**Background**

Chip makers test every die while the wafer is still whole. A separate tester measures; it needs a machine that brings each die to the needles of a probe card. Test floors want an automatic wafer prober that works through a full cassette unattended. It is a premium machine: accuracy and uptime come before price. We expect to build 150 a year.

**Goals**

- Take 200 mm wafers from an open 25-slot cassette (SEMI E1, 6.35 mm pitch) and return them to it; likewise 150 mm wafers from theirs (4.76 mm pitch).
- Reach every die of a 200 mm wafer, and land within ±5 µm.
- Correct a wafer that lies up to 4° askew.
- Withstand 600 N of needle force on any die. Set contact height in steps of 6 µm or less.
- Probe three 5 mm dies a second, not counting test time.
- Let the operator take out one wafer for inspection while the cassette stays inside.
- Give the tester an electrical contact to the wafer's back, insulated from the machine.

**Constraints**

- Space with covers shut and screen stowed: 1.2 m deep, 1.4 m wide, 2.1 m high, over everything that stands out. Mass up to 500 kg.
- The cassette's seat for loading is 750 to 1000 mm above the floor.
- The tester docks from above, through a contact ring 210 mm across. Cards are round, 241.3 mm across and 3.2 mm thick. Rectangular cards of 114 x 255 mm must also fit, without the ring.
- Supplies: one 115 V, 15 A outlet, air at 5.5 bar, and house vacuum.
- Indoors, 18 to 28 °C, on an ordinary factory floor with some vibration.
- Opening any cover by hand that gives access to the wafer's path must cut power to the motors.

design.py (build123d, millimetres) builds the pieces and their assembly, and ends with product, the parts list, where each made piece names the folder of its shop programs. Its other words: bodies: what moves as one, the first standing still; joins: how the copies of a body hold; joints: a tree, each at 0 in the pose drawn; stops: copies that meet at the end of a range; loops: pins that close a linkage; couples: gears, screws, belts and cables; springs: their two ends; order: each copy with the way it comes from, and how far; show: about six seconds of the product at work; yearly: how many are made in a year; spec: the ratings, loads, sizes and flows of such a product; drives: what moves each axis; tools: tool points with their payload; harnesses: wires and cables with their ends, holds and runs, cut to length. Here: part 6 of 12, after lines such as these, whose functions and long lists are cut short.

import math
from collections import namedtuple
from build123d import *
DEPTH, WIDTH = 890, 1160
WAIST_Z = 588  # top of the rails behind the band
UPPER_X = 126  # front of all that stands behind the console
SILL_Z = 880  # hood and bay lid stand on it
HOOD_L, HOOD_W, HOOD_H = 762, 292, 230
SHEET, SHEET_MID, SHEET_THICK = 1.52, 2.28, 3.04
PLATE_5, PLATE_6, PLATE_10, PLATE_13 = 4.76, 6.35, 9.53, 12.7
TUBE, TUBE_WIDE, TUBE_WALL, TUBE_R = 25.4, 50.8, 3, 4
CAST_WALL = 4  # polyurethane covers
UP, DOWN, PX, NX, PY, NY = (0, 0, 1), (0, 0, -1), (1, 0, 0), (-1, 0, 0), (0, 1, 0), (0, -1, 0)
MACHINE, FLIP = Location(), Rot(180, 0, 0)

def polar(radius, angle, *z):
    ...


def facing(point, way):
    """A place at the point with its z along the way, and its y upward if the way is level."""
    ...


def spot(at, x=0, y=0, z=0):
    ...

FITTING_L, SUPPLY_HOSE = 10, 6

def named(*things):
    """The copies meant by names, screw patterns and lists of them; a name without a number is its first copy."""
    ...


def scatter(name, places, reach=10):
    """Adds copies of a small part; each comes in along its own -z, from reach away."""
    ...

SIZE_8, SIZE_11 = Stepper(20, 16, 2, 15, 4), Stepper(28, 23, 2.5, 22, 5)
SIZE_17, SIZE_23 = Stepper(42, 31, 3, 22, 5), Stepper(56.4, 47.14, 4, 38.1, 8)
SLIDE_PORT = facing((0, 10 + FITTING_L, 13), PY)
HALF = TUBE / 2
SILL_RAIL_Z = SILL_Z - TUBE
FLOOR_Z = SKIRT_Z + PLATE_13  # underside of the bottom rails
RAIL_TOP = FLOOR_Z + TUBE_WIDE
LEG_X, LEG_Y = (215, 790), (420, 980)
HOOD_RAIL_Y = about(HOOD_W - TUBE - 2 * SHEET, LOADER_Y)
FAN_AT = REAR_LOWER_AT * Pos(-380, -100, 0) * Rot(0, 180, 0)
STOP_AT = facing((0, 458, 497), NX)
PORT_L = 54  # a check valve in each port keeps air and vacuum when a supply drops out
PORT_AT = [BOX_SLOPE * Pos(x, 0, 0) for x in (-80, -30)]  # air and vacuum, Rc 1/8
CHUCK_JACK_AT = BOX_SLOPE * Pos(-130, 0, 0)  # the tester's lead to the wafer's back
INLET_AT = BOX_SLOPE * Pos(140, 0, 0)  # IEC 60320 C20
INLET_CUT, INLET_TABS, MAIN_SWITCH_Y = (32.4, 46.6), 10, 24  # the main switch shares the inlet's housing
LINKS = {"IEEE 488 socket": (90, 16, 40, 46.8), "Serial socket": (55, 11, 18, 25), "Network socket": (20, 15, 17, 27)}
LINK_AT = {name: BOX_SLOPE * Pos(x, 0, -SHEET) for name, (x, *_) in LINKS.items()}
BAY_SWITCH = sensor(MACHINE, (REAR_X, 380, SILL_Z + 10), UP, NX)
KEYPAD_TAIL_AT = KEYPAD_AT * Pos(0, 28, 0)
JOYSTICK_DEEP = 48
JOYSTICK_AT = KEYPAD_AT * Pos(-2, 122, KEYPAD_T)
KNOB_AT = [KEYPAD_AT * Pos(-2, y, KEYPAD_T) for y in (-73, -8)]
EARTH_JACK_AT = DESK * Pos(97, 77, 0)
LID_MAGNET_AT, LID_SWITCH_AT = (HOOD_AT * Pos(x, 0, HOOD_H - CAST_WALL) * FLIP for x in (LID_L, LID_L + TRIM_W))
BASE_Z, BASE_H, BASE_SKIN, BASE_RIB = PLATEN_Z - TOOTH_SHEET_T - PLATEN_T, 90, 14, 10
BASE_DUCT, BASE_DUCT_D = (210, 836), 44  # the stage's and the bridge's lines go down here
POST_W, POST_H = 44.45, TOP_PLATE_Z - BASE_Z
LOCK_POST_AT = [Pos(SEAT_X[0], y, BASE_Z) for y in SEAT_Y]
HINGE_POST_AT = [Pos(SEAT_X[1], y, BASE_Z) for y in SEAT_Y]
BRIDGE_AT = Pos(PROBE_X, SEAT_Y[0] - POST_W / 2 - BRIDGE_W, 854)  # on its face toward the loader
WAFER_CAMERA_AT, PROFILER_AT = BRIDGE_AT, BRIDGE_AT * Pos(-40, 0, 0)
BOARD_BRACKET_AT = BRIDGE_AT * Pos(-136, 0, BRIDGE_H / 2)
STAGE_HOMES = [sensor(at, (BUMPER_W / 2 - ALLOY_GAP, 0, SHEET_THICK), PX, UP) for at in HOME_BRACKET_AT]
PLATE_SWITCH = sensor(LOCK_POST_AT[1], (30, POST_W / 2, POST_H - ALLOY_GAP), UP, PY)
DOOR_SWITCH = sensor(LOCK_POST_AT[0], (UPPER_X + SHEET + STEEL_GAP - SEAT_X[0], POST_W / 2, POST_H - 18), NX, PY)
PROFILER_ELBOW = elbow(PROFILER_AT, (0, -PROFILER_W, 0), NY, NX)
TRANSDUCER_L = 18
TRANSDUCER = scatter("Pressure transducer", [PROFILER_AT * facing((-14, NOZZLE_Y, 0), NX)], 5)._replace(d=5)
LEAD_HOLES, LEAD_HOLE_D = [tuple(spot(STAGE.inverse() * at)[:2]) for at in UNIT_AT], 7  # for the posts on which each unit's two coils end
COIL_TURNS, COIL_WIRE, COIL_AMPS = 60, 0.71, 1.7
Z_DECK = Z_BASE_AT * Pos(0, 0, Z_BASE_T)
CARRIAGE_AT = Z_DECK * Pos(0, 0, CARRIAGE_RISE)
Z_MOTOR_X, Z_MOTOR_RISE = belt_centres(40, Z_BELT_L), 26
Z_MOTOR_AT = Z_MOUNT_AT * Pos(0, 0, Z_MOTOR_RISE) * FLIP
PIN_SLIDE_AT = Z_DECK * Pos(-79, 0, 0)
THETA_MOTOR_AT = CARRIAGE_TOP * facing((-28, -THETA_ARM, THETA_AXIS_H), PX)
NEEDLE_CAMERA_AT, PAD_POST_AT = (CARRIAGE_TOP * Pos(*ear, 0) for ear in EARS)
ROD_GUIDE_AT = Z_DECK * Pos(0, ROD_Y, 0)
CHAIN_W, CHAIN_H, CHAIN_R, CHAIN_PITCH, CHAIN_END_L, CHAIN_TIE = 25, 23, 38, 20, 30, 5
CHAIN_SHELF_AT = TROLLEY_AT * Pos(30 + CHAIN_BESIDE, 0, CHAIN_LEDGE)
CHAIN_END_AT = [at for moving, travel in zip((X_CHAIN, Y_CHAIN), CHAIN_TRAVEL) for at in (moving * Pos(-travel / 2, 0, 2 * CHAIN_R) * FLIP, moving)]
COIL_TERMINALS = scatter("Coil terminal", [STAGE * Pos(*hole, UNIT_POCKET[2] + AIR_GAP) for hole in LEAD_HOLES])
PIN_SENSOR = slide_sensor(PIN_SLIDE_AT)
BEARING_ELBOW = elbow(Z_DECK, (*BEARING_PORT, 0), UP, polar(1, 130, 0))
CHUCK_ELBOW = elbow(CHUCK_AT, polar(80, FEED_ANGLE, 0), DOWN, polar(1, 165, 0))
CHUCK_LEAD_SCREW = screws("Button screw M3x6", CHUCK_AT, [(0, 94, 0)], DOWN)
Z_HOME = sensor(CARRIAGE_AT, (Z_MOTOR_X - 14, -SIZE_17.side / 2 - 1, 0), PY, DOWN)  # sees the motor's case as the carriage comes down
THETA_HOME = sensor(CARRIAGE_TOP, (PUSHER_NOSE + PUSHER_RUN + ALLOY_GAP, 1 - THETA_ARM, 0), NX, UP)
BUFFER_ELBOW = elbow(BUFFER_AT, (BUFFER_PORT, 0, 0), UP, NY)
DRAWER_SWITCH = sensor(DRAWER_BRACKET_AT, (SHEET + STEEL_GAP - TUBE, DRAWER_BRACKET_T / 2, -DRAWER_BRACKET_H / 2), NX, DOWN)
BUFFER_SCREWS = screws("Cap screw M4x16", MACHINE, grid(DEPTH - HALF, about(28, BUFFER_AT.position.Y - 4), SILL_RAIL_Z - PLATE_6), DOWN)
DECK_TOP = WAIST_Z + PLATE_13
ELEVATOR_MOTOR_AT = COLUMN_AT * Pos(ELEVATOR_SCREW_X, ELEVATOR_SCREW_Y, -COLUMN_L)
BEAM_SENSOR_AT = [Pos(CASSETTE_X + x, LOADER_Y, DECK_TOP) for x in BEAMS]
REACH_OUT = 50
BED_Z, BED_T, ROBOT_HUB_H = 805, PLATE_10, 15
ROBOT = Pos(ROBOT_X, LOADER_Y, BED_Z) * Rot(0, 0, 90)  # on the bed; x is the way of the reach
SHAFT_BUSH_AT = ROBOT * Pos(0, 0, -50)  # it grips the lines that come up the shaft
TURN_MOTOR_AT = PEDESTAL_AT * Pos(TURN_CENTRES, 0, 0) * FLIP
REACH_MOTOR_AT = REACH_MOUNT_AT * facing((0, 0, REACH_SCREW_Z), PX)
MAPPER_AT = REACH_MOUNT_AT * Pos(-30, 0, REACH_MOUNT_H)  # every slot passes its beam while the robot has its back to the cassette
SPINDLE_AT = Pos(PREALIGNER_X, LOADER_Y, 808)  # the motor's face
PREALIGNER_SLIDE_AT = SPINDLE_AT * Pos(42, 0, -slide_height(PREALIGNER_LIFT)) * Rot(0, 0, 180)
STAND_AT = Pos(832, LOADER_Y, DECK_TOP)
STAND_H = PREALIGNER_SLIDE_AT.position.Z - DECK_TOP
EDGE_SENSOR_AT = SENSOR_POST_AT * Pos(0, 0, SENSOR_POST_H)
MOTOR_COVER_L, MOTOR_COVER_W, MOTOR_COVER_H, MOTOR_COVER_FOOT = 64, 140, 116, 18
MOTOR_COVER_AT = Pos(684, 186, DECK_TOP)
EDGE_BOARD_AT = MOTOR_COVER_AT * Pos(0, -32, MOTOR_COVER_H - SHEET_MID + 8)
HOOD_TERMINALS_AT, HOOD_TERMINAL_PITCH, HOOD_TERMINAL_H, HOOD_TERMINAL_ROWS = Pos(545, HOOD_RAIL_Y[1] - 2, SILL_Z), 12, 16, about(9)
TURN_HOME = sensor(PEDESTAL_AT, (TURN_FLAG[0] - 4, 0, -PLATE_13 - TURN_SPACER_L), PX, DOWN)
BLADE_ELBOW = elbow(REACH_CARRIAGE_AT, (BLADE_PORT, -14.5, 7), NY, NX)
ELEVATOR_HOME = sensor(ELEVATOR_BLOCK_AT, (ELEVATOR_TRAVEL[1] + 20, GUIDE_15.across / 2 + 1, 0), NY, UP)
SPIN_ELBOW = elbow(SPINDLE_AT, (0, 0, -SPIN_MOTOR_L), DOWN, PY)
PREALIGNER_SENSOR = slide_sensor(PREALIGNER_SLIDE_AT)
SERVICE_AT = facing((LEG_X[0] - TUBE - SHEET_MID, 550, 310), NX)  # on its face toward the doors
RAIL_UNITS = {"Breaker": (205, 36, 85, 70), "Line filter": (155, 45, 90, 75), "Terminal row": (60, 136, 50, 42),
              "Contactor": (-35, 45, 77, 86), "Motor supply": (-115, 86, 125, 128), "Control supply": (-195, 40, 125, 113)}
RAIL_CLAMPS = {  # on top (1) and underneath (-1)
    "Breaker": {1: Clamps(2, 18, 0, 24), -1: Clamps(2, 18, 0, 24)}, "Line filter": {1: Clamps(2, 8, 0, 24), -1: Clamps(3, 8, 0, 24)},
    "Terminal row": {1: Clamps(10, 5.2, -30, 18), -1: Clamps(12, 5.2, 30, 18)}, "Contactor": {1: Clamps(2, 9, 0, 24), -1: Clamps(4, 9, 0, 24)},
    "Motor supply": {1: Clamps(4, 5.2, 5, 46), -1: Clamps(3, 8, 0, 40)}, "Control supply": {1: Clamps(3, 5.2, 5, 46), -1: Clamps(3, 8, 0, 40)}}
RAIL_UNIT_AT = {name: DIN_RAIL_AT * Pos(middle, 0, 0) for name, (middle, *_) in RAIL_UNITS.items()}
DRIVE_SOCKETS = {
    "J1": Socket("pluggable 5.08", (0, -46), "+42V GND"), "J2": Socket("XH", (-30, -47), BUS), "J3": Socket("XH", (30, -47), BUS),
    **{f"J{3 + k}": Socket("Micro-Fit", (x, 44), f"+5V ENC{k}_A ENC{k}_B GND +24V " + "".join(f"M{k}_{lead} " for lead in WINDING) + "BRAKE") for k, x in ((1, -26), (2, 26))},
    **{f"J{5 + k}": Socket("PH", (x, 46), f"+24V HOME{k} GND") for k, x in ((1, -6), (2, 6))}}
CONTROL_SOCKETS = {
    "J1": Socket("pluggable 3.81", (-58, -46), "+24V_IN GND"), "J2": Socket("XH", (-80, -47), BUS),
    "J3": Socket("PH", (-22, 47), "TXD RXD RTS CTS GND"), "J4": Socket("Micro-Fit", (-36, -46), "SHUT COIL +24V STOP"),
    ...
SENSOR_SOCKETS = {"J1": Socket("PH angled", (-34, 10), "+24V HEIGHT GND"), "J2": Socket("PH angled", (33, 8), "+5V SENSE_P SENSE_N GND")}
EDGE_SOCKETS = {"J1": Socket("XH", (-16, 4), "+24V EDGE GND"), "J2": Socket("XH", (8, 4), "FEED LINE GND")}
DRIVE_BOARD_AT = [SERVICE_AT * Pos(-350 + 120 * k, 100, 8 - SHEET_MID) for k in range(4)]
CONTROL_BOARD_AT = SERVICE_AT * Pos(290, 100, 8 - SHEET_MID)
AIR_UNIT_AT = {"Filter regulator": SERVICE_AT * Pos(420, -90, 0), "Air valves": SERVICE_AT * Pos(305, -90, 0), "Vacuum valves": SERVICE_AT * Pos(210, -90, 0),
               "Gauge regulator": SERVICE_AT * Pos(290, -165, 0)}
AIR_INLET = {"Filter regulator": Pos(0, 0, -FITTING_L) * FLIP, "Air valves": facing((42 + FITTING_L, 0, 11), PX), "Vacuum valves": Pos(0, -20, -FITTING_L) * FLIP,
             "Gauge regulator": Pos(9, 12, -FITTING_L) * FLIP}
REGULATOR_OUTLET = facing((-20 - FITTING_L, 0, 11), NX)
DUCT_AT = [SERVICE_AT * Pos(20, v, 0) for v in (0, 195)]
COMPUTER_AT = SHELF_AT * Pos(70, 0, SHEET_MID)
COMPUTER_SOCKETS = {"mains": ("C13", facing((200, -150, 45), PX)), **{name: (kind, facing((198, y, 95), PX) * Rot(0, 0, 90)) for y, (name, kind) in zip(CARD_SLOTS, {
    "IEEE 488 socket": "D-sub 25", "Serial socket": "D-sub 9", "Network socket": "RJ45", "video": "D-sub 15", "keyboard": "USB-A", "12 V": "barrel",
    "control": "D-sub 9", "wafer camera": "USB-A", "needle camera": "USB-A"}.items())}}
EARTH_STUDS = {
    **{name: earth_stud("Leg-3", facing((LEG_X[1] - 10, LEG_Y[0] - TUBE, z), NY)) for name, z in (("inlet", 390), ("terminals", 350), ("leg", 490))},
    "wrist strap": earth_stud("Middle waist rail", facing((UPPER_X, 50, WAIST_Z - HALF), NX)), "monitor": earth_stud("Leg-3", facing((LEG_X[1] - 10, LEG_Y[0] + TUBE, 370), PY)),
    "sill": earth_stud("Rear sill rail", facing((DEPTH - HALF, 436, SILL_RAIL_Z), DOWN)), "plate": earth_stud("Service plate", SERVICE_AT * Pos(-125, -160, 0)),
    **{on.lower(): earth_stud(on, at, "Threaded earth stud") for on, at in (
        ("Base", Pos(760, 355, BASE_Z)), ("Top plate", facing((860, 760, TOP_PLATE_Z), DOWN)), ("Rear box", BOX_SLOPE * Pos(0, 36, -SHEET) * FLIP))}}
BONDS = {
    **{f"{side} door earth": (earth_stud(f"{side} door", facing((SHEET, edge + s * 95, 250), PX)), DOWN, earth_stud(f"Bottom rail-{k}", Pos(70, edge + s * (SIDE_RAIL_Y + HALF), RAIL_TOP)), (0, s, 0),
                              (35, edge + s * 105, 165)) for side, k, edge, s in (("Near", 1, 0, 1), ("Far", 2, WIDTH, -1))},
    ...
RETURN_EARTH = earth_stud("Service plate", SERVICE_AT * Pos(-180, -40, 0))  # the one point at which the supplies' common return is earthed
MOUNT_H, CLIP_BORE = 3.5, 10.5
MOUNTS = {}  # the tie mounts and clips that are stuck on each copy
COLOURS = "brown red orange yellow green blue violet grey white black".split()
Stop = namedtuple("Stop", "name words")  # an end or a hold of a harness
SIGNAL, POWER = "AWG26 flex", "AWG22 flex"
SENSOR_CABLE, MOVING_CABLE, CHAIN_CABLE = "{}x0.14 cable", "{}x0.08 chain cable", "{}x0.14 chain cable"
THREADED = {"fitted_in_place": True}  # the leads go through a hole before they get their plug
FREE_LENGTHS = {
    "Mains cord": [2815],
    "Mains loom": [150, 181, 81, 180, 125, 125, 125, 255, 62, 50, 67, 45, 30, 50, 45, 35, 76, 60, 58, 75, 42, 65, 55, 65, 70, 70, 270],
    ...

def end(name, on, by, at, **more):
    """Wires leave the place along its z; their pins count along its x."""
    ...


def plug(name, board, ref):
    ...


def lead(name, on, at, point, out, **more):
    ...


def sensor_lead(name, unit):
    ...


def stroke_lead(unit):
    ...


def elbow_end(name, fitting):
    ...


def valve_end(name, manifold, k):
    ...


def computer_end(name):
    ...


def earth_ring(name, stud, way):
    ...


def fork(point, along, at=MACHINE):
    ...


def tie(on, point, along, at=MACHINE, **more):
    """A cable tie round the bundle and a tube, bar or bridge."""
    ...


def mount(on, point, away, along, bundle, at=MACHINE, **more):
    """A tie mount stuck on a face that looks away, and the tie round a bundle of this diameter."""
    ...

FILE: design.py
def clip(on, point, away, along, at):
    """A clip stuck on a face that looks away; it closes round the bundle."""
    place = at * Plane(point, along, away).location
    copy = scatter("Cable clip", [place], 38)
    MOUNTS.setdefault(named(on)[0], []).append(copy)
    return Stop("", {"by": copy.copies[0], **fork((0, 0, MOUNT_H + CLIP_BORE / 2), PX, place).words})


def strip(name, point, along, at=MACHINE, **more):
    """Jackets end here, and their cores go on as single wires."""
    return Stop(name, {"by": "strip", **fork(point, along, at).words, **more})


def via(at, *points):
    return [spot(at, *p) for p in points]


def run(*way, **words):
    """Ends and holds in turn, with the points that the bundle passes between them."""
    return {"via": way, **words}


def dressed(*way, **words):
    return run(*way, dressed=True, **words)


def wires(start, finish, nets, size, amps):
    """Wires side by side, from and to pins that count on from those named."""
    (a, first), (b, second) = (name.split(".") for name in (start, finish))
    return [[net, f"{a}.{int(first) + k}", f"{b}.{int(second) + k}", f"{size} {COLOURS[(int(first) + k - 1) % len(COLOURS)]}", amps] for k, net in enumerate(nets)]


def in_jackets(listed, kind=SENSOR_CABLE):
    """Wires that have the same two ends, as the cores of one cable."""
    lots = {}
    for net, start, finish, size, amps in listed:
        (a, first), (b, second) = start.split("."), finish.split(".")
        lots.setdefault((a, b), []).append([net, first, second, size.split()[-1], amps])
    return [{"kind": kind.format(len(cores)), "from": a, "to": b, "cores": cores} for (a, b), cores in lots.items()]


def stripped(listed, start, stop, kind, first=1):
    """Wires from one end as the cores of a cable that ends at a strip: that cable, and the wires beyond it."""
    cores, beyond = [], []
    for net, a, b, size, amps in listed:
        name, pin = a.split(".")
        if name == start:
            a = f"{stop}.{first + len(cores)}"
            cores.append([net, pin, a.split(".")[1], size.split()[-1], amps])
        beyond.append([net, a, b, size, amps])
    return {"kind": kind.format(len(cores)), "from": start, "to": stop, "cores": cores}, beyond


def pins(socket, first=1, last=None):
    return socket.nets.split()[first - 1:last]


def hose(start, finish, d=4, colour=""):
    return {"kind": f"{colour} PU hose {d}x{d - 1.5:g}".strip(), "d": d, "from": start, "to": finish}


def patch(kind, d, start, finish, amps=0.5):
    return {"kind": kind, "d": d, "from": start, "to": finish, "amps": amps}


def harness(name, after, runs, single=(), cables=()):
    ends, holds, names, lengths = {}, {}, {}, iter(FREE_LENGTHS.get(name, ()))

    def key(stop):
        if id(stop) not in names:
            names[id(stop)] = stop.name or f"h{len(holds) + 1}"
            (ends if stop.name else holds)[names[id(stop)]] = stop.words
        return names[id(stop)]

    def listed(way):
        return [word for item in way[:-1] for word in ((key(item), next(lengths, 0)) if isinstance(item, Stop) else [item])] + [key(way[-1])]

    runs = [{**r, "via": listed(r["via"])} for r in runs]
    return {"name": name, "after": after, "ends": ends, "holds": holds, "runs": runs, "wires": list(single), "cables": list(cables)}


PLATE_BACK, COMPUTER_TOP, RAIL_UNDER = LEG_X[0] - TUBE, COMPUTER_AT.position.Z + 177, WAIST_Z - TUBE


def to_socket(name, k, ref):
    """The way down onto a socket of drive board k, or of the control board if k is 0."""
    board, at, listed = (f"Drive board-{k}", DRIVE_BOARD_AT[k - 1], DRIVE_SOCKETS) if k else ("Control board", CONTROL_BOARD_AT, CONTROL_SOCKETS)
    return spot(at, *listed[ref].at, 38), plug(name, board, ref)


def to_clamps(name, unit, side):
    """The way into a row of clamps on the top (side 1) or underside (-1) of a unit on the rail."""
    _, pitch, u, w = RAIL_CLAMPS[unit][side]
    at = RAIL_UNIT_AT[unit] * Plane((u, side * RAIL_UNITS[unit][2] / 2, w), PX, (0, side, 0)).location
    return spot(at, z=9), end(name, unit, "ferrule", at, pitch=pitch)


def ducted(k, lane, *taps, lay=dressed):
    """The runs of a harness in a duct. lane: across it and over its floor. A tap: its place along the service plate,
    the side on which a branch leaves there (1 up, -1 down, 0 through the plate), and the branch's further way."""
    at, inside = DUCT_AT[k] * Pos(-spot(SERVICE_AT.inverse() * DUCT_AT[k])[0], *lane), {"in": ("Lower duct-1", "Upper duct-1")[k]}
    ways = [[*via(at, (u, 0, 0), (u, side * 30 - lane[0], 0) if side else (u, 0, -lane[1] - 10)), *way] for u, side, *way in taps]
    forks = [fork((u - 12, 0, 0), PX, at) for u, *_ in taps[1:-1]]
    line = [ways[0][::-1], *[[f] for f in forks], ways[-1]]
    return ([dressed(*a, *b, **inside) if len(a + b) == 2 or finish[0] - start[0] > 200 else lay(*a, *b) for a, b, start, finish in zip(line, line[1:], taps, taps[1:])]
            + [lay(f, *way) for f, way in zip(forks, ways[1:])])


def motor_wires(socket, ref, motor, amps, encoder=True):
    nets = pins(DRIVE_SOCKETS[ref])
    return wires(f"{socket}.6", f"{motor}.1", nets[5:9], POWER, amps) + wires(f"{socket}.1", f"{motor}.5", nets[:4] * encoder, SIGNAL, 0.05)


def motor_cables(listed):
    """A motor's wires as one cable for its windings, and one for the rest."""
    return [cable for size, kind in ((POWER, "{}x0.34 flex cable"), (SIGNAL, "{}x0.14 cable")) for cable in in_jackets([w for w in listed if w[3].startswith(size)], kind)]


def signal_wires(name, socket, **units):
    """Wires from a socket's pins in turn to units that take so many each."""
    found = []
    for unit, count in units.items():
        found += wires(f"{name}.{len(found) + 1}", f"{unit}.1", pins(socket)[len(found):][:count], SIGNAL, 0.1)
    return found


def mains_loom():
    leg = [mount("Leg-3", (LEG_X[1] + 14, LEG_Y[0] - TUBE, z), NY, DOWN, d) for z, d in ((460, 7), (280, 8), (200, 11))]
    floor = [mount("Floor pan", (x, 360, FLOOR_Z), UP, NX, 11) for x in (690, 570, 450, 330)]
    plate = [mount("Service plate", (u, -205, 0), UP, NX, d, SERVICE_AT) for u, d in ((145, 11), (-75, 9), (-200, 8), (-310, 6))]
    forks = [fork((u, -205, 8), NX, SERVICE_AT) for u in (85, 35, -30, -105, -155, -235)]
    inlet = end("inlet", "Mains inlet", "spade 6.3", INLET_AT * Pos(0, 0, -24) * FLIP, pitch=INLET_TABS)
    units = [to_clamps("breaker", "Breaker", -1), to_clamps("filter", "Line filter", -1), to_clamps("row", "Terminal row", -1),
             [earth_ring("plate", EARTH_STUDS["plate"], DOWN)], to_clamps("contactor", "Contactor", -1),
             to_clamps("motor", "Motor supply", -1), to_clamps("control", "Control supply", -1)]
    links = {("L_IN", "black"): ["inlet.1 breaker.1"], ("N_IN", "white"): ["inlet.3 breaker.2"],
             ("L", "black"): ["filter.1 row.1", "row.2 mains.1", "row.3 contactor.1", "row.4 control.1"], ("L_ON", "black"): ["contactor.3 motor.1"],
             ("N", "white"): ["filter.2 row.5", "row.6 mains.2", "row.7 contactor.2", "row.8 control.2"], ("N_ON", "white"): ["contactor.4 motor.2"],
             ("PE", "green-yellow"): ["inlet.2 earth.1", "frame.1 row.9", "row.10 mains.3", "row.11 motor.3", "row.12 control.3", "plate.1 filter.3"]}
    listed = [[net, *link.split(), f"1.5 mm2 {colour}", 0 if net == "PE" else 8 if "_IN" in net or "filter" in link else 4.5] for (net, colour), ways in links.items() for link in ways]
    sheathed = [wire for wire in listed if wire[2].startswith(("breaker", "mains"))]  # across the cabinet's floor
    return harness("Mains loom", "@computer", [
        run(inlet, (860, 368, 520), (812, 386, 500), *leg, (780, 372, 150), (735, 360, 110), *floor, (270, 355, 120), (230, 350, 150), (178, 352, 146), plate[0], cover="ties"),
        run(*sorted(plate + forks, key=lambda stop: stop.words["at"][1]), cover="ties"), *[run(hold, *way) for hold, way in zip(forks + plate[-1:], units)],
        run(leg[0], earth_ring("earth", EARTH_STUDS["inlet"], UP)), run(leg[1], earth_ring("frame", EARTH_STUDS["terminals"], DOWN)),
        run(leg[2], (830, 385, 235), (855, 450, 210), (855, 530, 180), computer_end("mains"))],
        [wire for wire in listed if wire not in sheathed], in_jackets(sheathed, "{}x1 cable"))


def filter_link():
    return harness("Filter link", "@service plate", [run(to_clamps("breaker", "Breaker", 1)[1], to_clamps("filter", "Line filter", 1)[1])],
                   [["L_FUSED", "breaker.1", "filter.1", "1.5 mm2 black", 8], ["N_FUSED", "breaker.2", "filter.2", "1.5 mm2 white", 8]])


def supply_loom():
    feeds = [wire for k in range(1, 5) for wire in (["+42V", f"row.{k}", f"drive{k}.1", "1.5 mm2 red", 3], ["GND", f"row.{5 + k}", f"drive{k}.2", "1.5 mm2 blue", 3])]
    motor_supply = to_clamps("42V", "Motor supply", 1)
    bond = run(motor_supply[1], *via(SERVICE_AT, (-245, -30, 36), (-222, -36, 10)), earth_ring("earth", RETURN_EARTH, PY))
    return harness("Supply loom", "@service plate", ducted(
        0, (0, 46), (-360, 1, *to_socket("drive1", 1, "J1")), (-340, -1, *to_clamps("24V", "Control supply", 1)), (-260, -1, *motor_supply),
        (-220, 1, *to_socket("drive2", 2, "J1")), (-120, 1, *to_socket("drive3", 3, "J1")), (-100, -1, *to_clamps("row", "Terminal row", 1)),
        (0, 1, *to_socket("drive4", 4, "J1")), (240, 1, *to_socket("J1", 0, "J1"))) + [bond],
        feeds + [["+42V", "42V.1", "row.5", "1.5 mm2 red", 8], ["GND", "42V.2", "row.10", "1.5 mm2 blue", 8], ["GND", "24V.3", "42V.3", "1.5 mm2 blue", 0],
                 ["+24V_IN", "24V.1", "J1.1", "0.75 mm2 orange", 2], ["GND", "24V.2", "J1.2", "0.75 mm2 blue", 2], ["GND>PE", "42V.4", "earth.1", "1.5 mm2 green-yellow", 0]])


def across_duct(name, unit, point, socket, *points):
    """The lead of a unit for air goes through the lower duct's slots to the control board."""
    return run(lead(name, unit, AIR_UNIT_AT[unit], point, PY), *via(SERVICE_AT, *points), socket)


def air_leads():
    socket = plug("J7", "Control board", "J7")
    return harness("Air leads", "@service plate", [
        across_duct("air", "Air valves", (0, 35, 16), socket, (300, -24, 16), (312, -10, 16), (340, -12, 34), (360, 14, 46), (358, 40, 48)),
        across_duct("pressure", "Filter regulator", (-16, 20, 39), socket, (400, -24, 42), (380, 14, 48), (366, 42, 48))],
        cables=in_jackets(signal_wires("J7", CONTROL_SOCKETS["J7"], air=5, pressure=2)))


def vacuum_lead():
    way = across_duct("vacuum", "Vacuum valves", (0, 35, 16), plug("J8", "Control board", "J8"), (220, -24, 16), (240, -8, 16), (295, -12, 36), (320, 14, 48), (319, 38, 50))
    return harness("Vacuum lead", "@service plate", [way], cables=in_jackets(signal_wires("J8", CONTROL_SOCKETS["J8"], vacuum=10)))


def bus_link(k):
    way = [plug("from", f"Drive board-{k + 1}", "J2")] if k < 4 else [plug("from", "Control board", "J2"), mount("Service plate", (125, 53, 0), UP, NX, 2, SERVICE_AT)]
    return harness(f"Bus link {k}", "@service plate", [run(*way, plug("to", f"Drive board-{k}", "J3"))], cables=in_jackets(signal_wires("from", DRIVE_SOCKETS["J2"], to=3)))

def stage_loom():
    chain = [tie(f"Chain end-{k + 1}", (-CHAIN_TIE, 0, 0), PX, at) for k, at in enumerate(CHAIN_END_AT)]
    under = fork((*BASE_DUCT, 570), UP)
    leg = mount("Leg-1", (LEG_X[0] + TUBE, LEG_Y[0], 290), PX, PY, 10)
    back = [mount("Service plate", (PLATE_BACK, y, z), PX, way, 10) for y, z, way in ((560, 310, PY), (720, 330, PY), (800, 440, UP))]
    top = [mount("Computer", (x, 820, COMPUTER_TOP), UP, PX, 5) for x in (390, 570, 750)]
    runs = [*ducted(1, (6, 42), (-380, -1, *to_socket("X", 1, "J4")), (-320, -1, *to_socket("Y", 1, "J5")), (-290, 0, (BASE_DUCT[0], 840, 511), under),
                    (-260, -1, *to_socket("Z", 2, "J4")), (-240, -1, *to_socket("down", 2, "J6")), (-220, -1, *to_socket("zero", 2, "J7")), (-200, -1, *to_socket("T", 2, "J5")),
                    (300, -1, *to_socket("J9", 0, "J9")), lay=run),
            *[run(valve_end(*valve), leg) for valve in (("air1", "Air valves", 1), ("air2", "Air valves", 2), ("air3", "Gauge regulator", 1), ("vacuum1", "Vacuum valves", 1))],
            run(leg, *back, under, cover="ties"), run(under, (240, 828, 470), (320, 820, 340), *top, cover="braid"),
            run(top[-1], (825, 805, 295), (840, 805, 245), computer_end("needle camera")),
            run(top[-1], (830, 812, 400), *[mount("Rear waist rail", (DEPTH - HALF, y, RAIL_UNDER), DOWN, NY, 2) for y in (760, 560, 360, 160)], (882, 100, 530),
                end("jack", "Chuck jack", "solder", CHUCK_JACK_AT * Pos(0, 0, -16) * FLIP)),
            run(under, (218, 836, 612), (222, 815, 643), chain[0]), run(*chain[:2], chain=True),
            run(chain[1], (225, 522, 718), (256, 550, 704), *[mount("Chain shelf", (0, y, SHEET), UP, NY, 18, CHAIN_SHELF_AT) for y in (-90, -190)], chain[2]),
            run(*chain[2:], chain=True)]

    # On the forcer the wires go round the Z screw and pick up each motor; the hoses hang in loops from the chain.
    deck = [mount("Z base", (x, y, 0), UP, way, d, Z_DECK) for x, y, way, d in ((-42, 66, NY, 10), (16, 38, PX, 10), (12, -42, NX, 8))]
    side = mount("Z motor case", (Z_MOTOR_X - SIZE_17.side / 2, 0, 34), NX, NY, 8, Z_DECK)
    lifted = mount("Z carriage", (10, -74, 0), DOWN, NY, 6, CARRIAGE_AT)
    unit = [[spot(Z_DECK, *hole, 14), end(f"unit{k + 1}", COIL_TERMINALS.copies[k], "solder", Z_DECK * Pos(*hole, 0), pitch=1.5)] for k, hole in enumerate(LEAD_HOLES)]
    runs += [run(chain[3], *via(Z_DECK, (-25, 125, 58), (-42, 110, 41)), strip("coils", (-42, 96, 24), (0, -0.64, -0.77), Z_DECK, body="forcer"), spot(Z_DECK, -42, 83, 9), deck[0],
                     *via(Z_DECK, (-41, 54, 9), (-24, 38, 9)), deck[1], *via(Z_DECK, (32, 36, 11), (34, 16, 34)), side, *via(Z_DECK, (34, -16, 34), (32, -41, 9)), deck[2]),
             *[dressed(hold, spot(Z_DECK, *point), *way) for hold, point, way in zip((deck[1], deck[0], deck[2], side), ((28, 40, 10), (-43, 55, 10), (-20, -43, 8), (36, -38, 34)), unit)],
             run(deck[2], *via(Z_DECK, (-18, -44, 22), (-8, -42, 48), (10, -54, 58)), lifted),
             run(deck[2], *via(Z_DECK, (-14, -38, 5), (-36, -31, 4), (-80, -32, 8)), stroke_lead(PIN_SENSOR)),
             run(lifted, *via(CARRIAGE_AT, (20, -98, 0), (55, -90, 13)), sensor_lead("home", THETA_HOME)),
             run(lifted, *via(CARRIAGE_AT, (12, -90, -6), (36, -84, -8), (46, -58, -3)), sensor_lead("low", Z_HOME)),
             run(lifted, *via(CARRIAGE_AT, (0, -106, -4), (-42, -112, 14)), lead("theta", "Theta motor case", THETA_MOTOR_AT, (-SIZE_8.side / 2, 0, -22), NX)),
             run(deck[1], *via(Z_DECK, (30, 40, 12), (Z_MOTOR_X - 10, 40, 52)), lead("lift", "Z motor case", Z_MOTOR_AT, (-10, -SIZE_17.side / 2, -26), NY)),
             run(chain[3], *via(Z_DECK, (-12, 124, 56), (-30, 106, 42), (-30, 84, 18)), elbow_end("bearing", BEARING_ELBOW)),
             run(chain[3], spot(Z_DECK, -16, 118, 44), tie("Rod guide", (-17.2, -11, 21), (0, -0.8, -0.6), ROD_GUIDE_AT), spot(Z_DECK, -48, 52, 20),
                 end("pins", "Pin cylinder", "fitting", PIN_SLIDE_AT * SLIDE_PORT)),
             run(chain[3], *via(Z_DECK, (-25, 124, 64), (-44, 104, 84)), elbow_end("chuck", CHUCK_ELBOW)),
             run(chain[3], *via(Z_DECK, (-20, 130, 68), (-46, 122, 92)), end("back", "Chuck top", "ring M3", Plane(spot(CHUCK_LEAD_SCREW.places[0]), DOWN, polar(1, 150, 0)).location)),
             run(chain[3], *via(Z_DECK, (-30, 130, 62), (-75, 134, 76)), lead("eye", "Needle camera", NEEDLE_CAMERA_AT, (0, 11, 12), PY))]

    # The interlocks, and the profiler on the bridge. The drawer's sensor feeds the door's, so that either opens the one input.
    base = [mount("Base", (184, y, BASE_Z), UP, way, d) for y, way, d in ((775, NY, 9), (935, PY, 3))]
    near = [mount("Lock post-1", *place, UP, 9, LOCK_POST_AT[0]) for place in (((30, POST_W / 2, 70), PY), ((52, 0, 160), PX))]
    far = [mount("Lock post-2", *place, UP, 3, LOCK_POST_AT[1]) for place in (((30, -POST_W / 2, 50), NY), ((4, 0, 110), NX), ((30, POST_W / 2, 175), PY))]
    bridge = mount("Bridge", (-230, 0, 0), NY, PX, 7, BRIDGE_AT)
    parting = strip("guards", (214, 680, 813), UP)
    runs += [run(under, (200, 828, 625), base[0], near[0], (212, 704, 750), near[1], (216, 650, 828), (232, 628, 850), bridge, cover="spiral"),
             dressed(near[1], parting, (214, 680, 822), (213, 706, 830), (190, 706, 852), sensor_lead("door", DOOR_SWITCH)),
             dressed(parting, (214, 680, 822), (210, 660, 818), Stop("splice", {"by": "splice", **fork((205, 630, 816), NY).words}), (195, 600, 824), sensor_lead("drawer", DRAWER_SWITCH)),
             dressed(under, (204, 846, 645), base[1], (184, 1050, 642), far[0], (152, 1052, 712), far[1], (152, 1108, 778), far[2], sensor_lead("plate", PLATE_SWITCH)),
             run(bridge, mount("Board bracket", (0, -25, 0), DOWN, PX, 4, BOARD_BRACKET_AT), elbow_end("profiler", PROFILER_ELBOW)),
             dressed(bridge, (292, 626, 858), (296, 592, 862), (300, 551, 876), plug("height", "Sensor board", "J1"))]
    # Cups 1, 2 take the coil on a unit's -x side and 3, 4 the other; current into 1 or 3 strengthens the pole that its coil sits on.
    # The second unit of each axis is turned round, so its phases are exchanged.
    coils = [[net, *link.split(), f"0.25 mm2 flex {colour}", COIL_AMPS] for axis, m, a, b in (("X", "M1", "unit2", "unit4"), ("Y", "M2", "unit1", "unit3")) for net, link, colour in (
        (f"{m}_B1", f"{axis}.6 {a}.1", "blue"), (f"{axis}_B", f"{a}.2 {b}.3", "black"), (f"{m}_B2", f"{axis}.7 {b}.4", "violet"),
        (f"{m}_A2", f"{axis}.8 {a}.3", "grey"), (f"{axis}_A", f"{a}.4 {b}.1", "brown"), (f"{m}_A1", f"{axis}.9 {b}.2", "white"))]
    guards = [[net, *link.split(), f"{SIGNAL} {colour}", 0.1] for net, link, colour in (
        ("+24V", "J9.4 drawer.1", "yellow"), ("DRAWER", "drawer.2 door.1", "black"), ("DOOR", "J9.5 door.2", "green"),
        *(("GND", f"{pin} splice.1", "blue") for pin in ("J9.6", "drawer.3", "door.3")))]
    x_cable, coils = stripped(coils, "X", "coils", "{}x0.25 chain cable")
    y_cable, coils = stripped(coils, "Y", "coils", "{}x0.25 chain cable", first=5)
    guard_cable, guards = stripped(guards, "J9", "guards", SENSOR_CABLE)
    thin = (wires("T.6", "theta.1", pins(DRIVE_SOCKETS["J5"], 6, 9), SIGNAL, 0.5)
            + signal_wires("down", DRIVE_SOCKETS["J6"], low=3) + signal_wires("zero", DRIVE_SOCKETS["J7"], home=3)
            + wires("J9.10", "stroke.1", pins(CONTROL_SOCKETS["J9"], 10), SIGNAL, 0.1))
    fixed = signal_wires("J9", CONTROL_SOCKETS["J9"], plate=3) + wires("J9.7", "height.1", pins(CONTROL_SOCKETS["J9"], 7, 9), SIGNAL, 0.1)
    return harness("Stage loom", "@computer", runs, coils + guards,
                   [x_cable, y_cable, guard_cable, *in_jackets(motor_wires("Z", "J4", "lift", 1.5, encoder=False), CHAIN_CABLE), *in_jackets(thin, MOVING_CABLE), *in_jackets(fixed),
                    hose("air1", "bearing"), hose("air2", "pins"), hose("air3", "profiler"), hose("vacuum1", "chuck"), patch("USB chain cable", 3.5, "needle camera", "eye"),
                    {"kind": "low-noise flex coax", "d": 2.8, "from": "back", "to": "jack", "cores": [["CHUCK", "1", "1", "white", 1]]}])  # its screen ends on the jack's shell only


def serial_lead():
    holds = [mount("Leg-1", (LEG_X[0] + TUBE, LEG_Y[0], 380), PX, PY, 5), *[mount("Computer", (x, 740, COMPUTER_TOP), UP, PX, 5) for x in (390, 560, 700)]]
    cores = [[net, str(k + 1), str(pin), COLOURS[k], 0.01] for k, (net, pin) in enumerate((("TXD>RXD", 2), ("RXD>TXD", 3), ("RTS>CTS", 8), ("CTS>RTS", 7), ("GND", 5)))]
    way = run(plug("J3", "Control board", "J3"), *via(SERVICE_AT, (262, 168, 46), (249, 197, 22), (247, 197, -10)), (240, 310, 450), holds[0], (290, 640, 340), *holds[1:],
              (825, 765, 300), (855, 775, 245), computer_end("control"))
    return harness("Serial lead", "@computer", [way], cables=[{"kind": "5x0.14 screened cable", "from": "J3", "to": "control", "cores": cores}])


def transducer_lead():
    start = lead("bridge", TRANSDUCER, TRANSDUCER.places[0], (0, 0, TRANSDUCER_L), UP)
    return harness("Transducer lead", "@bridge", [dressed(start, (415, 624, 856), (416, 608, 863), (420, 590, 864), (420, 549, 876), plug("J2", "Sensor board", "J2"))],
                   signal_wires("J2", SENSOR_SOCKETS["J2"], bridge=4))


def stage_home_leads():
    corner, parting = mount("Base", (240, 345, BASE_Z), UP, NY, 5), fork((-310, 208, 20), PX, SERVICE_AT)
    return harness("Stage home leads", "@service plate", [
        dressed(sensor_lead("x", STAGE_HOMES[0]), (429, 295, 679), (408, 293, 664), (390, 322, 650), mount("Platen", (360, 328, 648), NY, NX, 3),
                (260, 323, 648), (256, 368, 642), (240, 368, 640), corner),
        dressed(sensor_lead("y", STAGE_HOMES[1]), (236, 372, 678), (232, 386, 660), (238, 376, 641), corner),
        dressed(corner, (240, 308, 640), (240, 308, 560), *via(SERVICE_AT, (242, 238, 20), (242, 208, 20)), parting, **{"in": "Upper duct-1"}),
        *[dressed(parting, spot(SERVICE_AT, u, 208, 20), *to_socket(ref, 1, ref)) for ref, u in (("J6", -362), ("J7", -338))]],
        cables=in_jackets(signal_wires("J6", DRIVE_SOCKETS["J6"], x=3) + signal_wires("J7", DRIVE_SOCKETS["J7"], y=3)))


def wafer_camera_lead():
    return harness("Wafer camera lead", "@computer", [run(
        lead("eye", "Wafer camera", WAFER_CAMERA_AT, (84, -11, 1), PX), *[mount("Bridge", (x, 0, 0), NY, PX, 4, BRIDGE_AT) for x in (150, 280)],
        mount("Hinge post-1", (0, -POST_W / 2, 120), NY, DOWN, 4, HINGE_POST_AT[0]), *[mount("Base", (840, y, BASE_Z), UP, NY, 4) for y in (540, 360)],
        (840, 306, 620), (840, 310, 540), mount("Leg-3", (LEG_X[1] + TUBE, LEG_Y[0] + 14, 440), PX, DOWN, 4), (826, 460, 370),
        mount("Computer", (760, 600, COMPUTER_TOP), UP, PY, 4), (800, 720, 310), (830, 775, 250), computer_end("wafer camera"))], cables=[patch("USB cable", 4, "wafer camera", "eye", 0.8)])


def hood_terminals(name, row):
    return end(name, "Hood terminals", "ferrule", HOOD_TERMINALS_AT * Pos(0, HOOD_TERMINAL_ROWS[row], HOOD_TERMINAL_H), pitch=HOOD_TERMINAL_PITCH)


def lid_switch_lead():
    hood = [mount("Hood", (x, HOOD_W - CAST_WALL, z), NY, way, 3) for x, z, way in ((545, 990, UP), (515, 1070, NX))]
    switch = lead("lid", "Lid switch", LID_SWITCH_AT, (29, 0, 3.5), PX)
    return harness("Lid switch lead", "@hood", [dressed(hood_terminals("loom", 1), hood[0], (545, 283, 1070), hood[1], (490, 280, 1072), (470, 146, 1102), switch)],
                   cables=in_jackets(wires("loom.1", "lid.1", pins(CONTROL_SOCKETS["J10"], 4, 7), SIGNAL, 0.1)))


def edge_sensor_lead():
    web = mount("Prealigner stand", (36, 40, 120), PY, DOWN, 4, STAND_AT)
    cover = mount("Motor cover", (22, 24, MOTOR_COVER_H), UP, NX, 4, MOTOR_COVER_AT)
    way = dressed(lead("edge", "Edge sensor", EDGE_SENSOR_AT, (8, 11, 7), PY), (876, 192, 823), (868, 192, 770), web, (866, 194, 680), (800, 240, 680), (745, 212, 722), cover,
                  *via(EDGE_BOARD_AT, (-8, 54, 2), (0, 30, 38), (8, 6, 40)), plug("J2", "Edge board", "J2"))
    return harness("Edge sensor lead", "@motor cover", [way], cables=in_jackets(wires("J2.1", "edge.1", pins(EDGE_SOCKETS["J2"]), SIGNAL, 0.1), "grey {}x0.14 cable"))


def loader_loom():
    rail = [mount("Deck rail", (x, HOOD_W - HALF, RAIL_UNDER), DOWN, PX, d) for x, d in ((290, 18), (350, 18), (480, 17), (650, 15), (790, 6))]
    back = mount("Service plate", (PLATE_BACK, 300, 400), PX, UP, 10)
    motors = [mount("Service plate", (PLATE_BACK, 500, 450), PX, NY, 10), mount("Leg-1", (LEG_X[0] + TUBE, LEG_Y[0], 480), PX, NY, 10)]
    deck = mount("Loader deck", (770, 216, DECK_TOP), UP, PX, 12)
    beams = mount("Loader deck", (320, 266, DECK_TOP), UP, NY, 5)
    web = mount("Prealigner stand", (-10, 40, 90), PY, UP, 11, STAND_AT)
    sill = mount("Rear sill rail", (DEPTH - HALF, 325, SILL_RAIL_Z), DOWN, PY, 7)
    bed = [mount("Robot bed", (x, y, -BED_T), DOWN, NX, d, ROBOT) for x, y, d in ((-64, 0, 7), (16, -70, 4))]
    parting = Stop("", {"by": "Shaft bush-1", **fork((0, 0, 0), UP, SHAFT_BUSH_AT).words})
    hood = [mount("Hood rail-2", (740, HOOD_RAIL_Y[1] - HALF, SILL_Z - HALF), NY, UP, 3), mount("Hood rail-2", (640, HOOD_RAIL_Y[1], SILL_Z), UP, NX, 3)]
    runs = [*ducted(1, (-4, 52), (-120, -1, *to_socket("top", 3, "J6")), (-100, -1, *to_socket("zero", 3, "J7")), (-20, -1, *to_socket("R", 4, "J4")),
                    (210, 0, (225, 335, 510), (255, 282, 550), rail[0]), (340, -1, *to_socket("J10", 0, "J10")), lay=run),
            run(plug("T", "Drive board-3", "J5"), *via(SERVICE_AT, (-81, 168, 45), (-66, 193, 24), (-60, 193, -12), (-36, 160, -30)), motors[0]),
            run(plug("S", "Drive board-4", "J5"), *via(SERVICE_AT, (24, 168, 42), (-5, 190, 36), (-38, 192, 12), (-36, 190, -18), (-5, 155, -24)), motors[0]),
            run(*motors, (246, 320, 500), (256, 284, 545), rail[0], cover="ties"),
            *[run(valve_end(*valve), back) for valve in (("air4", "Air valves", 4), *((f"vacuum{k}", "Vacuum valves", k) for k in (2, 3, 4)))],
            run(back, (215, 282, 520), *rail, cover="ties"),
            dressed(rail[1], (372, 276, 553), (368, 246, 556), (324, 244, 558), (324, 215, 559), sensor_lead("home", ELEVATOR_HOME)),
            dressed(rail[2], (500, 274, 554), (492, 245, 556), (464, 225, 582), mount("Loader deck", (464, 195, WAIST_Z), DOWN, NY, 3), (464, 146, 574), sensor_lead("flag", TURN_HOME)),
            # The robot's lines twist along its hollow shaft.
            run(rail[2], (540, 250, 520), (545, 180, 505), *via(ROBOT, (0, 0, -245), (0, 0, -140)), parting),
            run(parting, *via(ROBOT, (-2, 0, -24), (-15, 0, -6.3), (-40, 0, -13)), bed[0]),
            run(parting, *via(ROBOT, (3, 0, -24), (15, 0, -6.3), (42, -6, -14), (62, -40, -15), (42, -68, -15)), bed[1]),
            run(bed[1], *via(ROBOT, (REACH_OUT / 2 - 90, -70, -15), (REACH_OUT / 2 - 132, -47, 2)), elbow_end("blade", BLADE_ELBOW)),
            run(bed[0], *via(ROBOT, (-80, 6, -17), (-76, 60, -15), (-84, 78, 15), (-96, 72, 38)),
                end("map", "Mapping sensor", "JST PH 3", MAPPER_AT * facing((15, 13.5, 5), PY), **THREADED)),
            run(bed[0], *via(ROBOT, (-84, 2, -15), (-94, 56, -14), (-112, 58, 15)),
                end("reach", "Reach motor case", "JST XH 8", REACH_MOTOR_AT * facing((SIZE_11.side / 2, 0, -21), PX), **THREADED)),
            run(rail[3], (690, 250, 556), (712, 220, 585), (735, 216, 607), deck, web, cover="spiral"),
            run(rail[3], (680, 262, 556), (684, 212, 570), (684, 205, 615), (664, 146, 638), lead("turn", "Turn motor case", TURN_MOTOR_AT, (SIZE_17.side / 2, 0, -38), PX)),
            run(deck, (800, 205, 625), (785, 160, 660), mount("Prealigner stand", (0, -15, STAND_H - PLATE_5), DOWN, NY, 4, STAND_AT), (825, 98, 765),
                end("cylinder", "Prealigner cylinder", "fitting", PREALIGNER_SLIDE_AT * SLIDE_PORT)),
            run(web, (795, 205, 745), elbow_end("chuck", SPIN_ELBOW)),
            run(web, (800, 205, 765), lead("spin", "Spin motor case", SPINDLE_AT, (0, SIZE_17.side / 2, -28), PY)),
            run(web, (816, 196, 716), (760, 230, 706), (716, 170, 738), *via(EDGE_BOARD_AT, (24, -10, 30), (-16, 0, 32)), plug("edge", "Edge board", "J1")),
            dressed(rail[3], (700, 268, 556), (726, 228, 575), (726, 228, 606), mount("Loader deck", (728, 252, DECK_TOP), UP, PY, 3), (729, 280, 607), (738, 274, 680), (740, 260, 800), hood[0],
                    (740, 261, 890), (738, 278, 888), hood[1], (600, 277, 886), (584, 271, 938), (545, 271, 938), hood_terminals("lid", 0)),
            run(rail[4], (815, 302, 565), (824, 304, 612), mount("Loader deck", (840, 270, DECK_TOP), UP, NY, 5), (850, 242, 640), (872, 280, 800), sill, cover="spiral"),
            run(sill, (850, 395, 846), (795, 425, 858), elbow_end("buffer", BUFFER_ELBOW)), dressed(sill, (874, 355, 846), (862, 380, 844), sensor_lead("bay", BAY_SWITCH)),
            dressed(web, (818, 194, 740), (815, 192, 782), stroke_lead(PREALIGNER_SENSOR)),
            dressed(rail[0], (310, 282, 553), (320, 300, 556), (320, 300, 606), beams),
            *[dressed(beams, (320, 244, 606), spot(at, 0, 90, 6), spot(at, 0, 45, 8), lead(name, f"Beam sensor-{k + 1}", at, (0, 6, 8), PY))
              for k, (name, at) in enumerate(zip(("seated", "proud"), BEAM_SENSOR_AT))]]
    sensors = (signal_wires("top", DRIVE_SOCKETS["J6"], home=3) + signal_wires("zero", DRIVE_SOCKETS["J7"], flag=3)
               + signal_wires("J10", CONTROL_SOCKETS["J10"], bay=3, lid=4, edge=3, map=3, seated=3, proud=3, stroke=4))
    twisted, thin = ([wire for wire in sensors if wire[2].startswith(unit)] for unit in ("map", "stroke"))
    return harness("Loader loom", "@computer", runs, cables=[
        hose("air4", "cylinder"), hose("vacuum2", "blade"), hose("vacuum3", "chuck"), hose("vacuum4", "buffer", colour="yellow"),
        *in_jackets([wire for wire in sensors if wire not in twisted + thin]), *in_jackets(twisted, "{}x0.08 robot cable"), *in_jackets(thin, "{}x0.08 cable"),
        *in_jackets(motor_wires("R", "J4", "reach", 1), "{}x0.14 robot cable"),
        *motor_cables(motor_wires("T", "J5", "turn", 1.5) + motor_wires("S", "J5", "spin", 1.2, encoder=False))])


def elevator_cables():
    holds = [mount("Service plate", (PLATE_BACK, 610, 400), PX, DOWN, 8), mount("Leg-1", (LEG_X[0] + TUBE, LEG_Y[0], 240), PX, NY, 8)]
    way = run(plug("E", "Drive board-3", "J4"), *via(SERVICE_AT, (-140, 168, 44), (-120, 193, 36), (-86, 193, 14), (-80, 185, -25), (-66, 140, -25)), holds[0], (235, 540, 270), holds[1],
              (335, 280, 220), lead("lift", "Elevator motor case", ELEVATOR_MOTOR_AT, (0, SIZE_23.side / 2, -60), PY), cover="ties")
    brake = [["+24V", "E.5", "lift.9", f"{SIGNAL} green", 0.2], ["BRAKE", "E.10", "lift.10", f"{SIGNAL} black", 0.2]]
    return harness("Elevator cables", "@computer", [way], cables=motor_cables(motor_wires("E", "J4", "lift", 2.8) + brake))


def rear_supplies():
    def inlet(name, unit):
        return end(name, unit, "fitting", AIR_UNIT_AT[unit] * AIR_INLET[unit])

    panel = [mount("Rear lower panel", (DEPTH, 110, z), NX, DOWN, 10, after="@rear lower panel") for z in (380, 250)]
    cross = mount("Cross rail-2", (LEG_X[1], 100, RAIL_TOP), UP, NX, 10)
    floor = [mount("Floor pan", (x, 100, FLOOR_Z), UP, NX, 10) for x in (620, 520, 420)]
    plate = [mount("Service plate", (450, v, w), way, PY, 3, SERVICE_AT) for v, w, way in ((-60, -SHEET_MID, DOWN), (70, 0, UP))]
    return harness("Rear supplies", "@computer", [
        *[run(end(name, f"Port-{k + 1}", "fitting", PORT_AT[k] * Pos(0, 0, -PORT_L) * FLIP), (845, y, 525), (822, y - 10, 475), panel[0]) for k, (name, y) in enumerate((("air", 135), ("vacuum", 175)))],
        run(*panel, (862, 104, 165), cross, *floor, cover="ties"), run(floor[-1], (290, 120, 200), inlet("regulator", "Filter regulator")),
        run(floor[-1], (350, 180, 100), (300, 320, 200), inlet("manifold", "Vacuum valves")),
        run(lead("fan", "Fan", FAN_AT, (45, -60, 12), NY, after="@rear lower panel"), cross),
        dressed(floor[-1], (300, 100, 100), (196, 100, 190), plate[0], *via(SERVICE_AT, (452, -20, -7), (476, 0, -7), (476, 20, 5), (452, 40, 5)), plate[1],
                spot(SERVICE_AT, 448, 110, 12), *to_socket("J12", 0, "J12"))],
        cables=[*in_jackets(wires("J12.1", "fan.1", pins(CONTROL_SOCKETS["J12"]), SIGNAL, 0.2)), hose("air", "regulator", SUPPLY_HOSE), hose("vacuum", "manifold", SUPPLY_HOSE)])


def regulator_hose():
    ends = (end(name, unit, "fitting", AIR_UNIT_AT[unit] * mouth) for name, unit, mouth in (("from", "Filter regulator", REGULATOR_OUTLET), ("to", "Air valves", AIR_INLET["Air valves"])))
    return harness("Regulator hose", "@service plate", [run(*ends)], cables=[hose("from", "to", SUPPLY_HOSE)])


def gauge_hose():
    inlet = end("to", "Gauge regulator", "fitting", AIR_UNIT_AT["Gauge regulator"] * AIR_INLET["Gauge regulator"])
    return harness("Gauge hose", "@service plate", [run(valve_end("from", "Air valves", 3), inlet)], cables=[hose("from", "to")])


def link_cables():
    leg = [mount("Leg-3", (LEG_X[1] + TUBE, LEG_Y[0] - 6, z), PX, DOWN, 11) for z in (420, 340)]
    outer = {name: end(f"rear {k + 1}", name, COMPUTER_SOCKETS[name][0], at * Pos(0, 0, -22) * FLIP * Rot(0, 0, 90)) for k, (name, at) in enumerate(LINK_AT.items())}
    return harness("Link cables", "@computer", [
        *[run(stop, (835, stop.words["at"][1] + 30, 525), (828, 400, 485), leg[0]) for stop in outer.values()], run(*leg, cover="ties"),
        *[run(leg[1], (850, 480, 250), (860, 600, 228), computer_end(name)) for name in LINKS]],
        cables=[patch(kind, d, name, stop.name, 0.1) for (name, stop), (kind, d) in zip(outer.items(), (("IEEE 488 cable", 7), ("serial cable", 4.5), ("Cat6", 5)))])


def console_loom():
    rail = [mount("Middle waist rail", (UPPER_X, y, WAIST_Z - HALF), NX, NY, d) for y, d in ((520, 4), (400, 6))]
    knobs = [end(f"light{k + 1}", f"Lamp control-{k + 1}", "solder", at * Pos(0, 0, -16) * FLIP, pitch=2.5) for k, at in enumerate(KNOB_AT)]
    return harness("Console loom", "@console", [
        run(lead("stick", "Joystick base", JOYSTICK_AT, (0, 0, -JOYSTICK_DEEP), DOWN), rail[0]), run(*rail, cover="ties"), *[run(knob, rail[1]) for knob in knobs],
        *ducted(1, (8, 31), (180, 1, (118, 370, 550), (119, 375, 575), rail[1]), (220, -1, *to_socket("J5", 0, "J5")), lay=run)],
        cables=in_jackets(signal_wires("J5", CONTROL_SOCKETS["J5"], stick=4, light1=3, light2=3)))


def keypad_lead():
    rail = mount("Middle waist rail", (UPPER_X, 542, WAIST_Z - HALF), NX, DOWN, 1, row=PY)
    return harness("Keypad lead", "@console", [dressed(lead("keys", "Keypad", KEYPAD_TAIL_AT, (0, 0, 0), DOWN, row=PY), (63, 542, 668), (122, 542, 610), rail),
                                               *ducted(1, (-8, 25), (0, 1, (122, 542, 550), rail), (240, -1, *to_socket("J6", 0, "J6")))],
                   cables=in_jackets(signal_wires("J6", CONTROL_SOCKETS["J6"], keys=7), "ribbon {}-way"))


def wrist_strap_earth():
    return harness("Wrist strap earth", "@console", [run(end("jack", "Earth jack", "solder", EARTH_JACK_AT * Pos(0, 0, -16) * FLIP), earth_ring("frame", EARTH_STUDS["wrist strap"], UP))],
                   [["PE", "jack.1", "frame.1", "0.75 mm2 green-yellow", 0]])


def base_earth():
    """Bridges the rubber isolators."""
    return harness("Base earth", "@base", [run(earth_ring("base", EARTH_STUDS["base"], NY), (760, 304, 625), (762, 303, 560), (776, 375, 532), earth_ring("frame", EARTH_STUDS["leg"], UP))],
                   [["PE", "base.1", "frame.1", "2.5 mm2 flex green-yellow", 0]])


def buffer_earth():
    ring = end("arm", "Buffer bracket", "ring M4", Plane(spot(BUFFER_SCREWS.places[0]), DOWN, NX).location)
    return harness("Buffer earth", BUFFER_SCREWS.copies[0], [run(ring, (822, 452, 840), earth_ring("frame", EARTH_STUDS["sill"], NX))], [["PE", "arm.1", "frame.1", "1.5 mm2 green-yellow", 0]])

def cover_earth(name, after):
    stud, way, frame_stud, frame_way, *points = BONDS[name]
    return harness(name, after, [run(earth_ring("cover", stud, way), *points, earth_ring("frame", frame_stud, frame_way))], [["PE", "cover.1", "frame.1", "2.5 mm2 flex green-yellow", 0]])


def stop_circuit():
    door = [mount("Near door", (SHEET, y, z), PX, way, 5, after="@near door") for y, z, way in ((370, 430, NY), (190, 350, NY), (85, 400, UP))]
    rails = [mount(on, (x, y, WAIST_Z - HALF), away, UP, 5) for on, x, y, away in (("Front waist rail", TUBE, 110, PX), ("Middle waist rail", UPPER_X, 96, NX))]
    plate, parting = mount("Service plate", (420, 66, 0), UP, NY, 5, SERVICE_AT), strip("cores", (420, 46, 6), NY, SERVICE_AT)
    cable, single = stripped([[net, *link.split(), f"{POWER} {colour}", 0.1] for net, link, colour in (
        ("SHUT", "stop.1 J4.1", "red"), ("RUN", "stop.2 coil.1", "orange"), ("COIL", "J4.2 coil.2", "blue"), ("+24V", "stop.3 J4.3", "brown"), ("STOP", "stop.4 J4.4", "yellow"))],
        "stop", "cores", "{}x0.34 flex cable")
    return harness("Stop circuit", "@console", [
        run(end("stop", "Stop switch", "ferrule", STOP_AT * Pos(0, 0, -45) * FLIP, pitch=4, after="@near door"), (68, 440, 480), *door, rails[0], (75, 104, 610), rails[1], (135, 94, 480), plate, parting),
        *ducted(0, (0, 28), (-180, -1, *to_clamps("coil", "Contactor", 1)), (260, 1, *to_socket("J4", 0, "J4")), (420, 1, parting))],
        single, [cable])
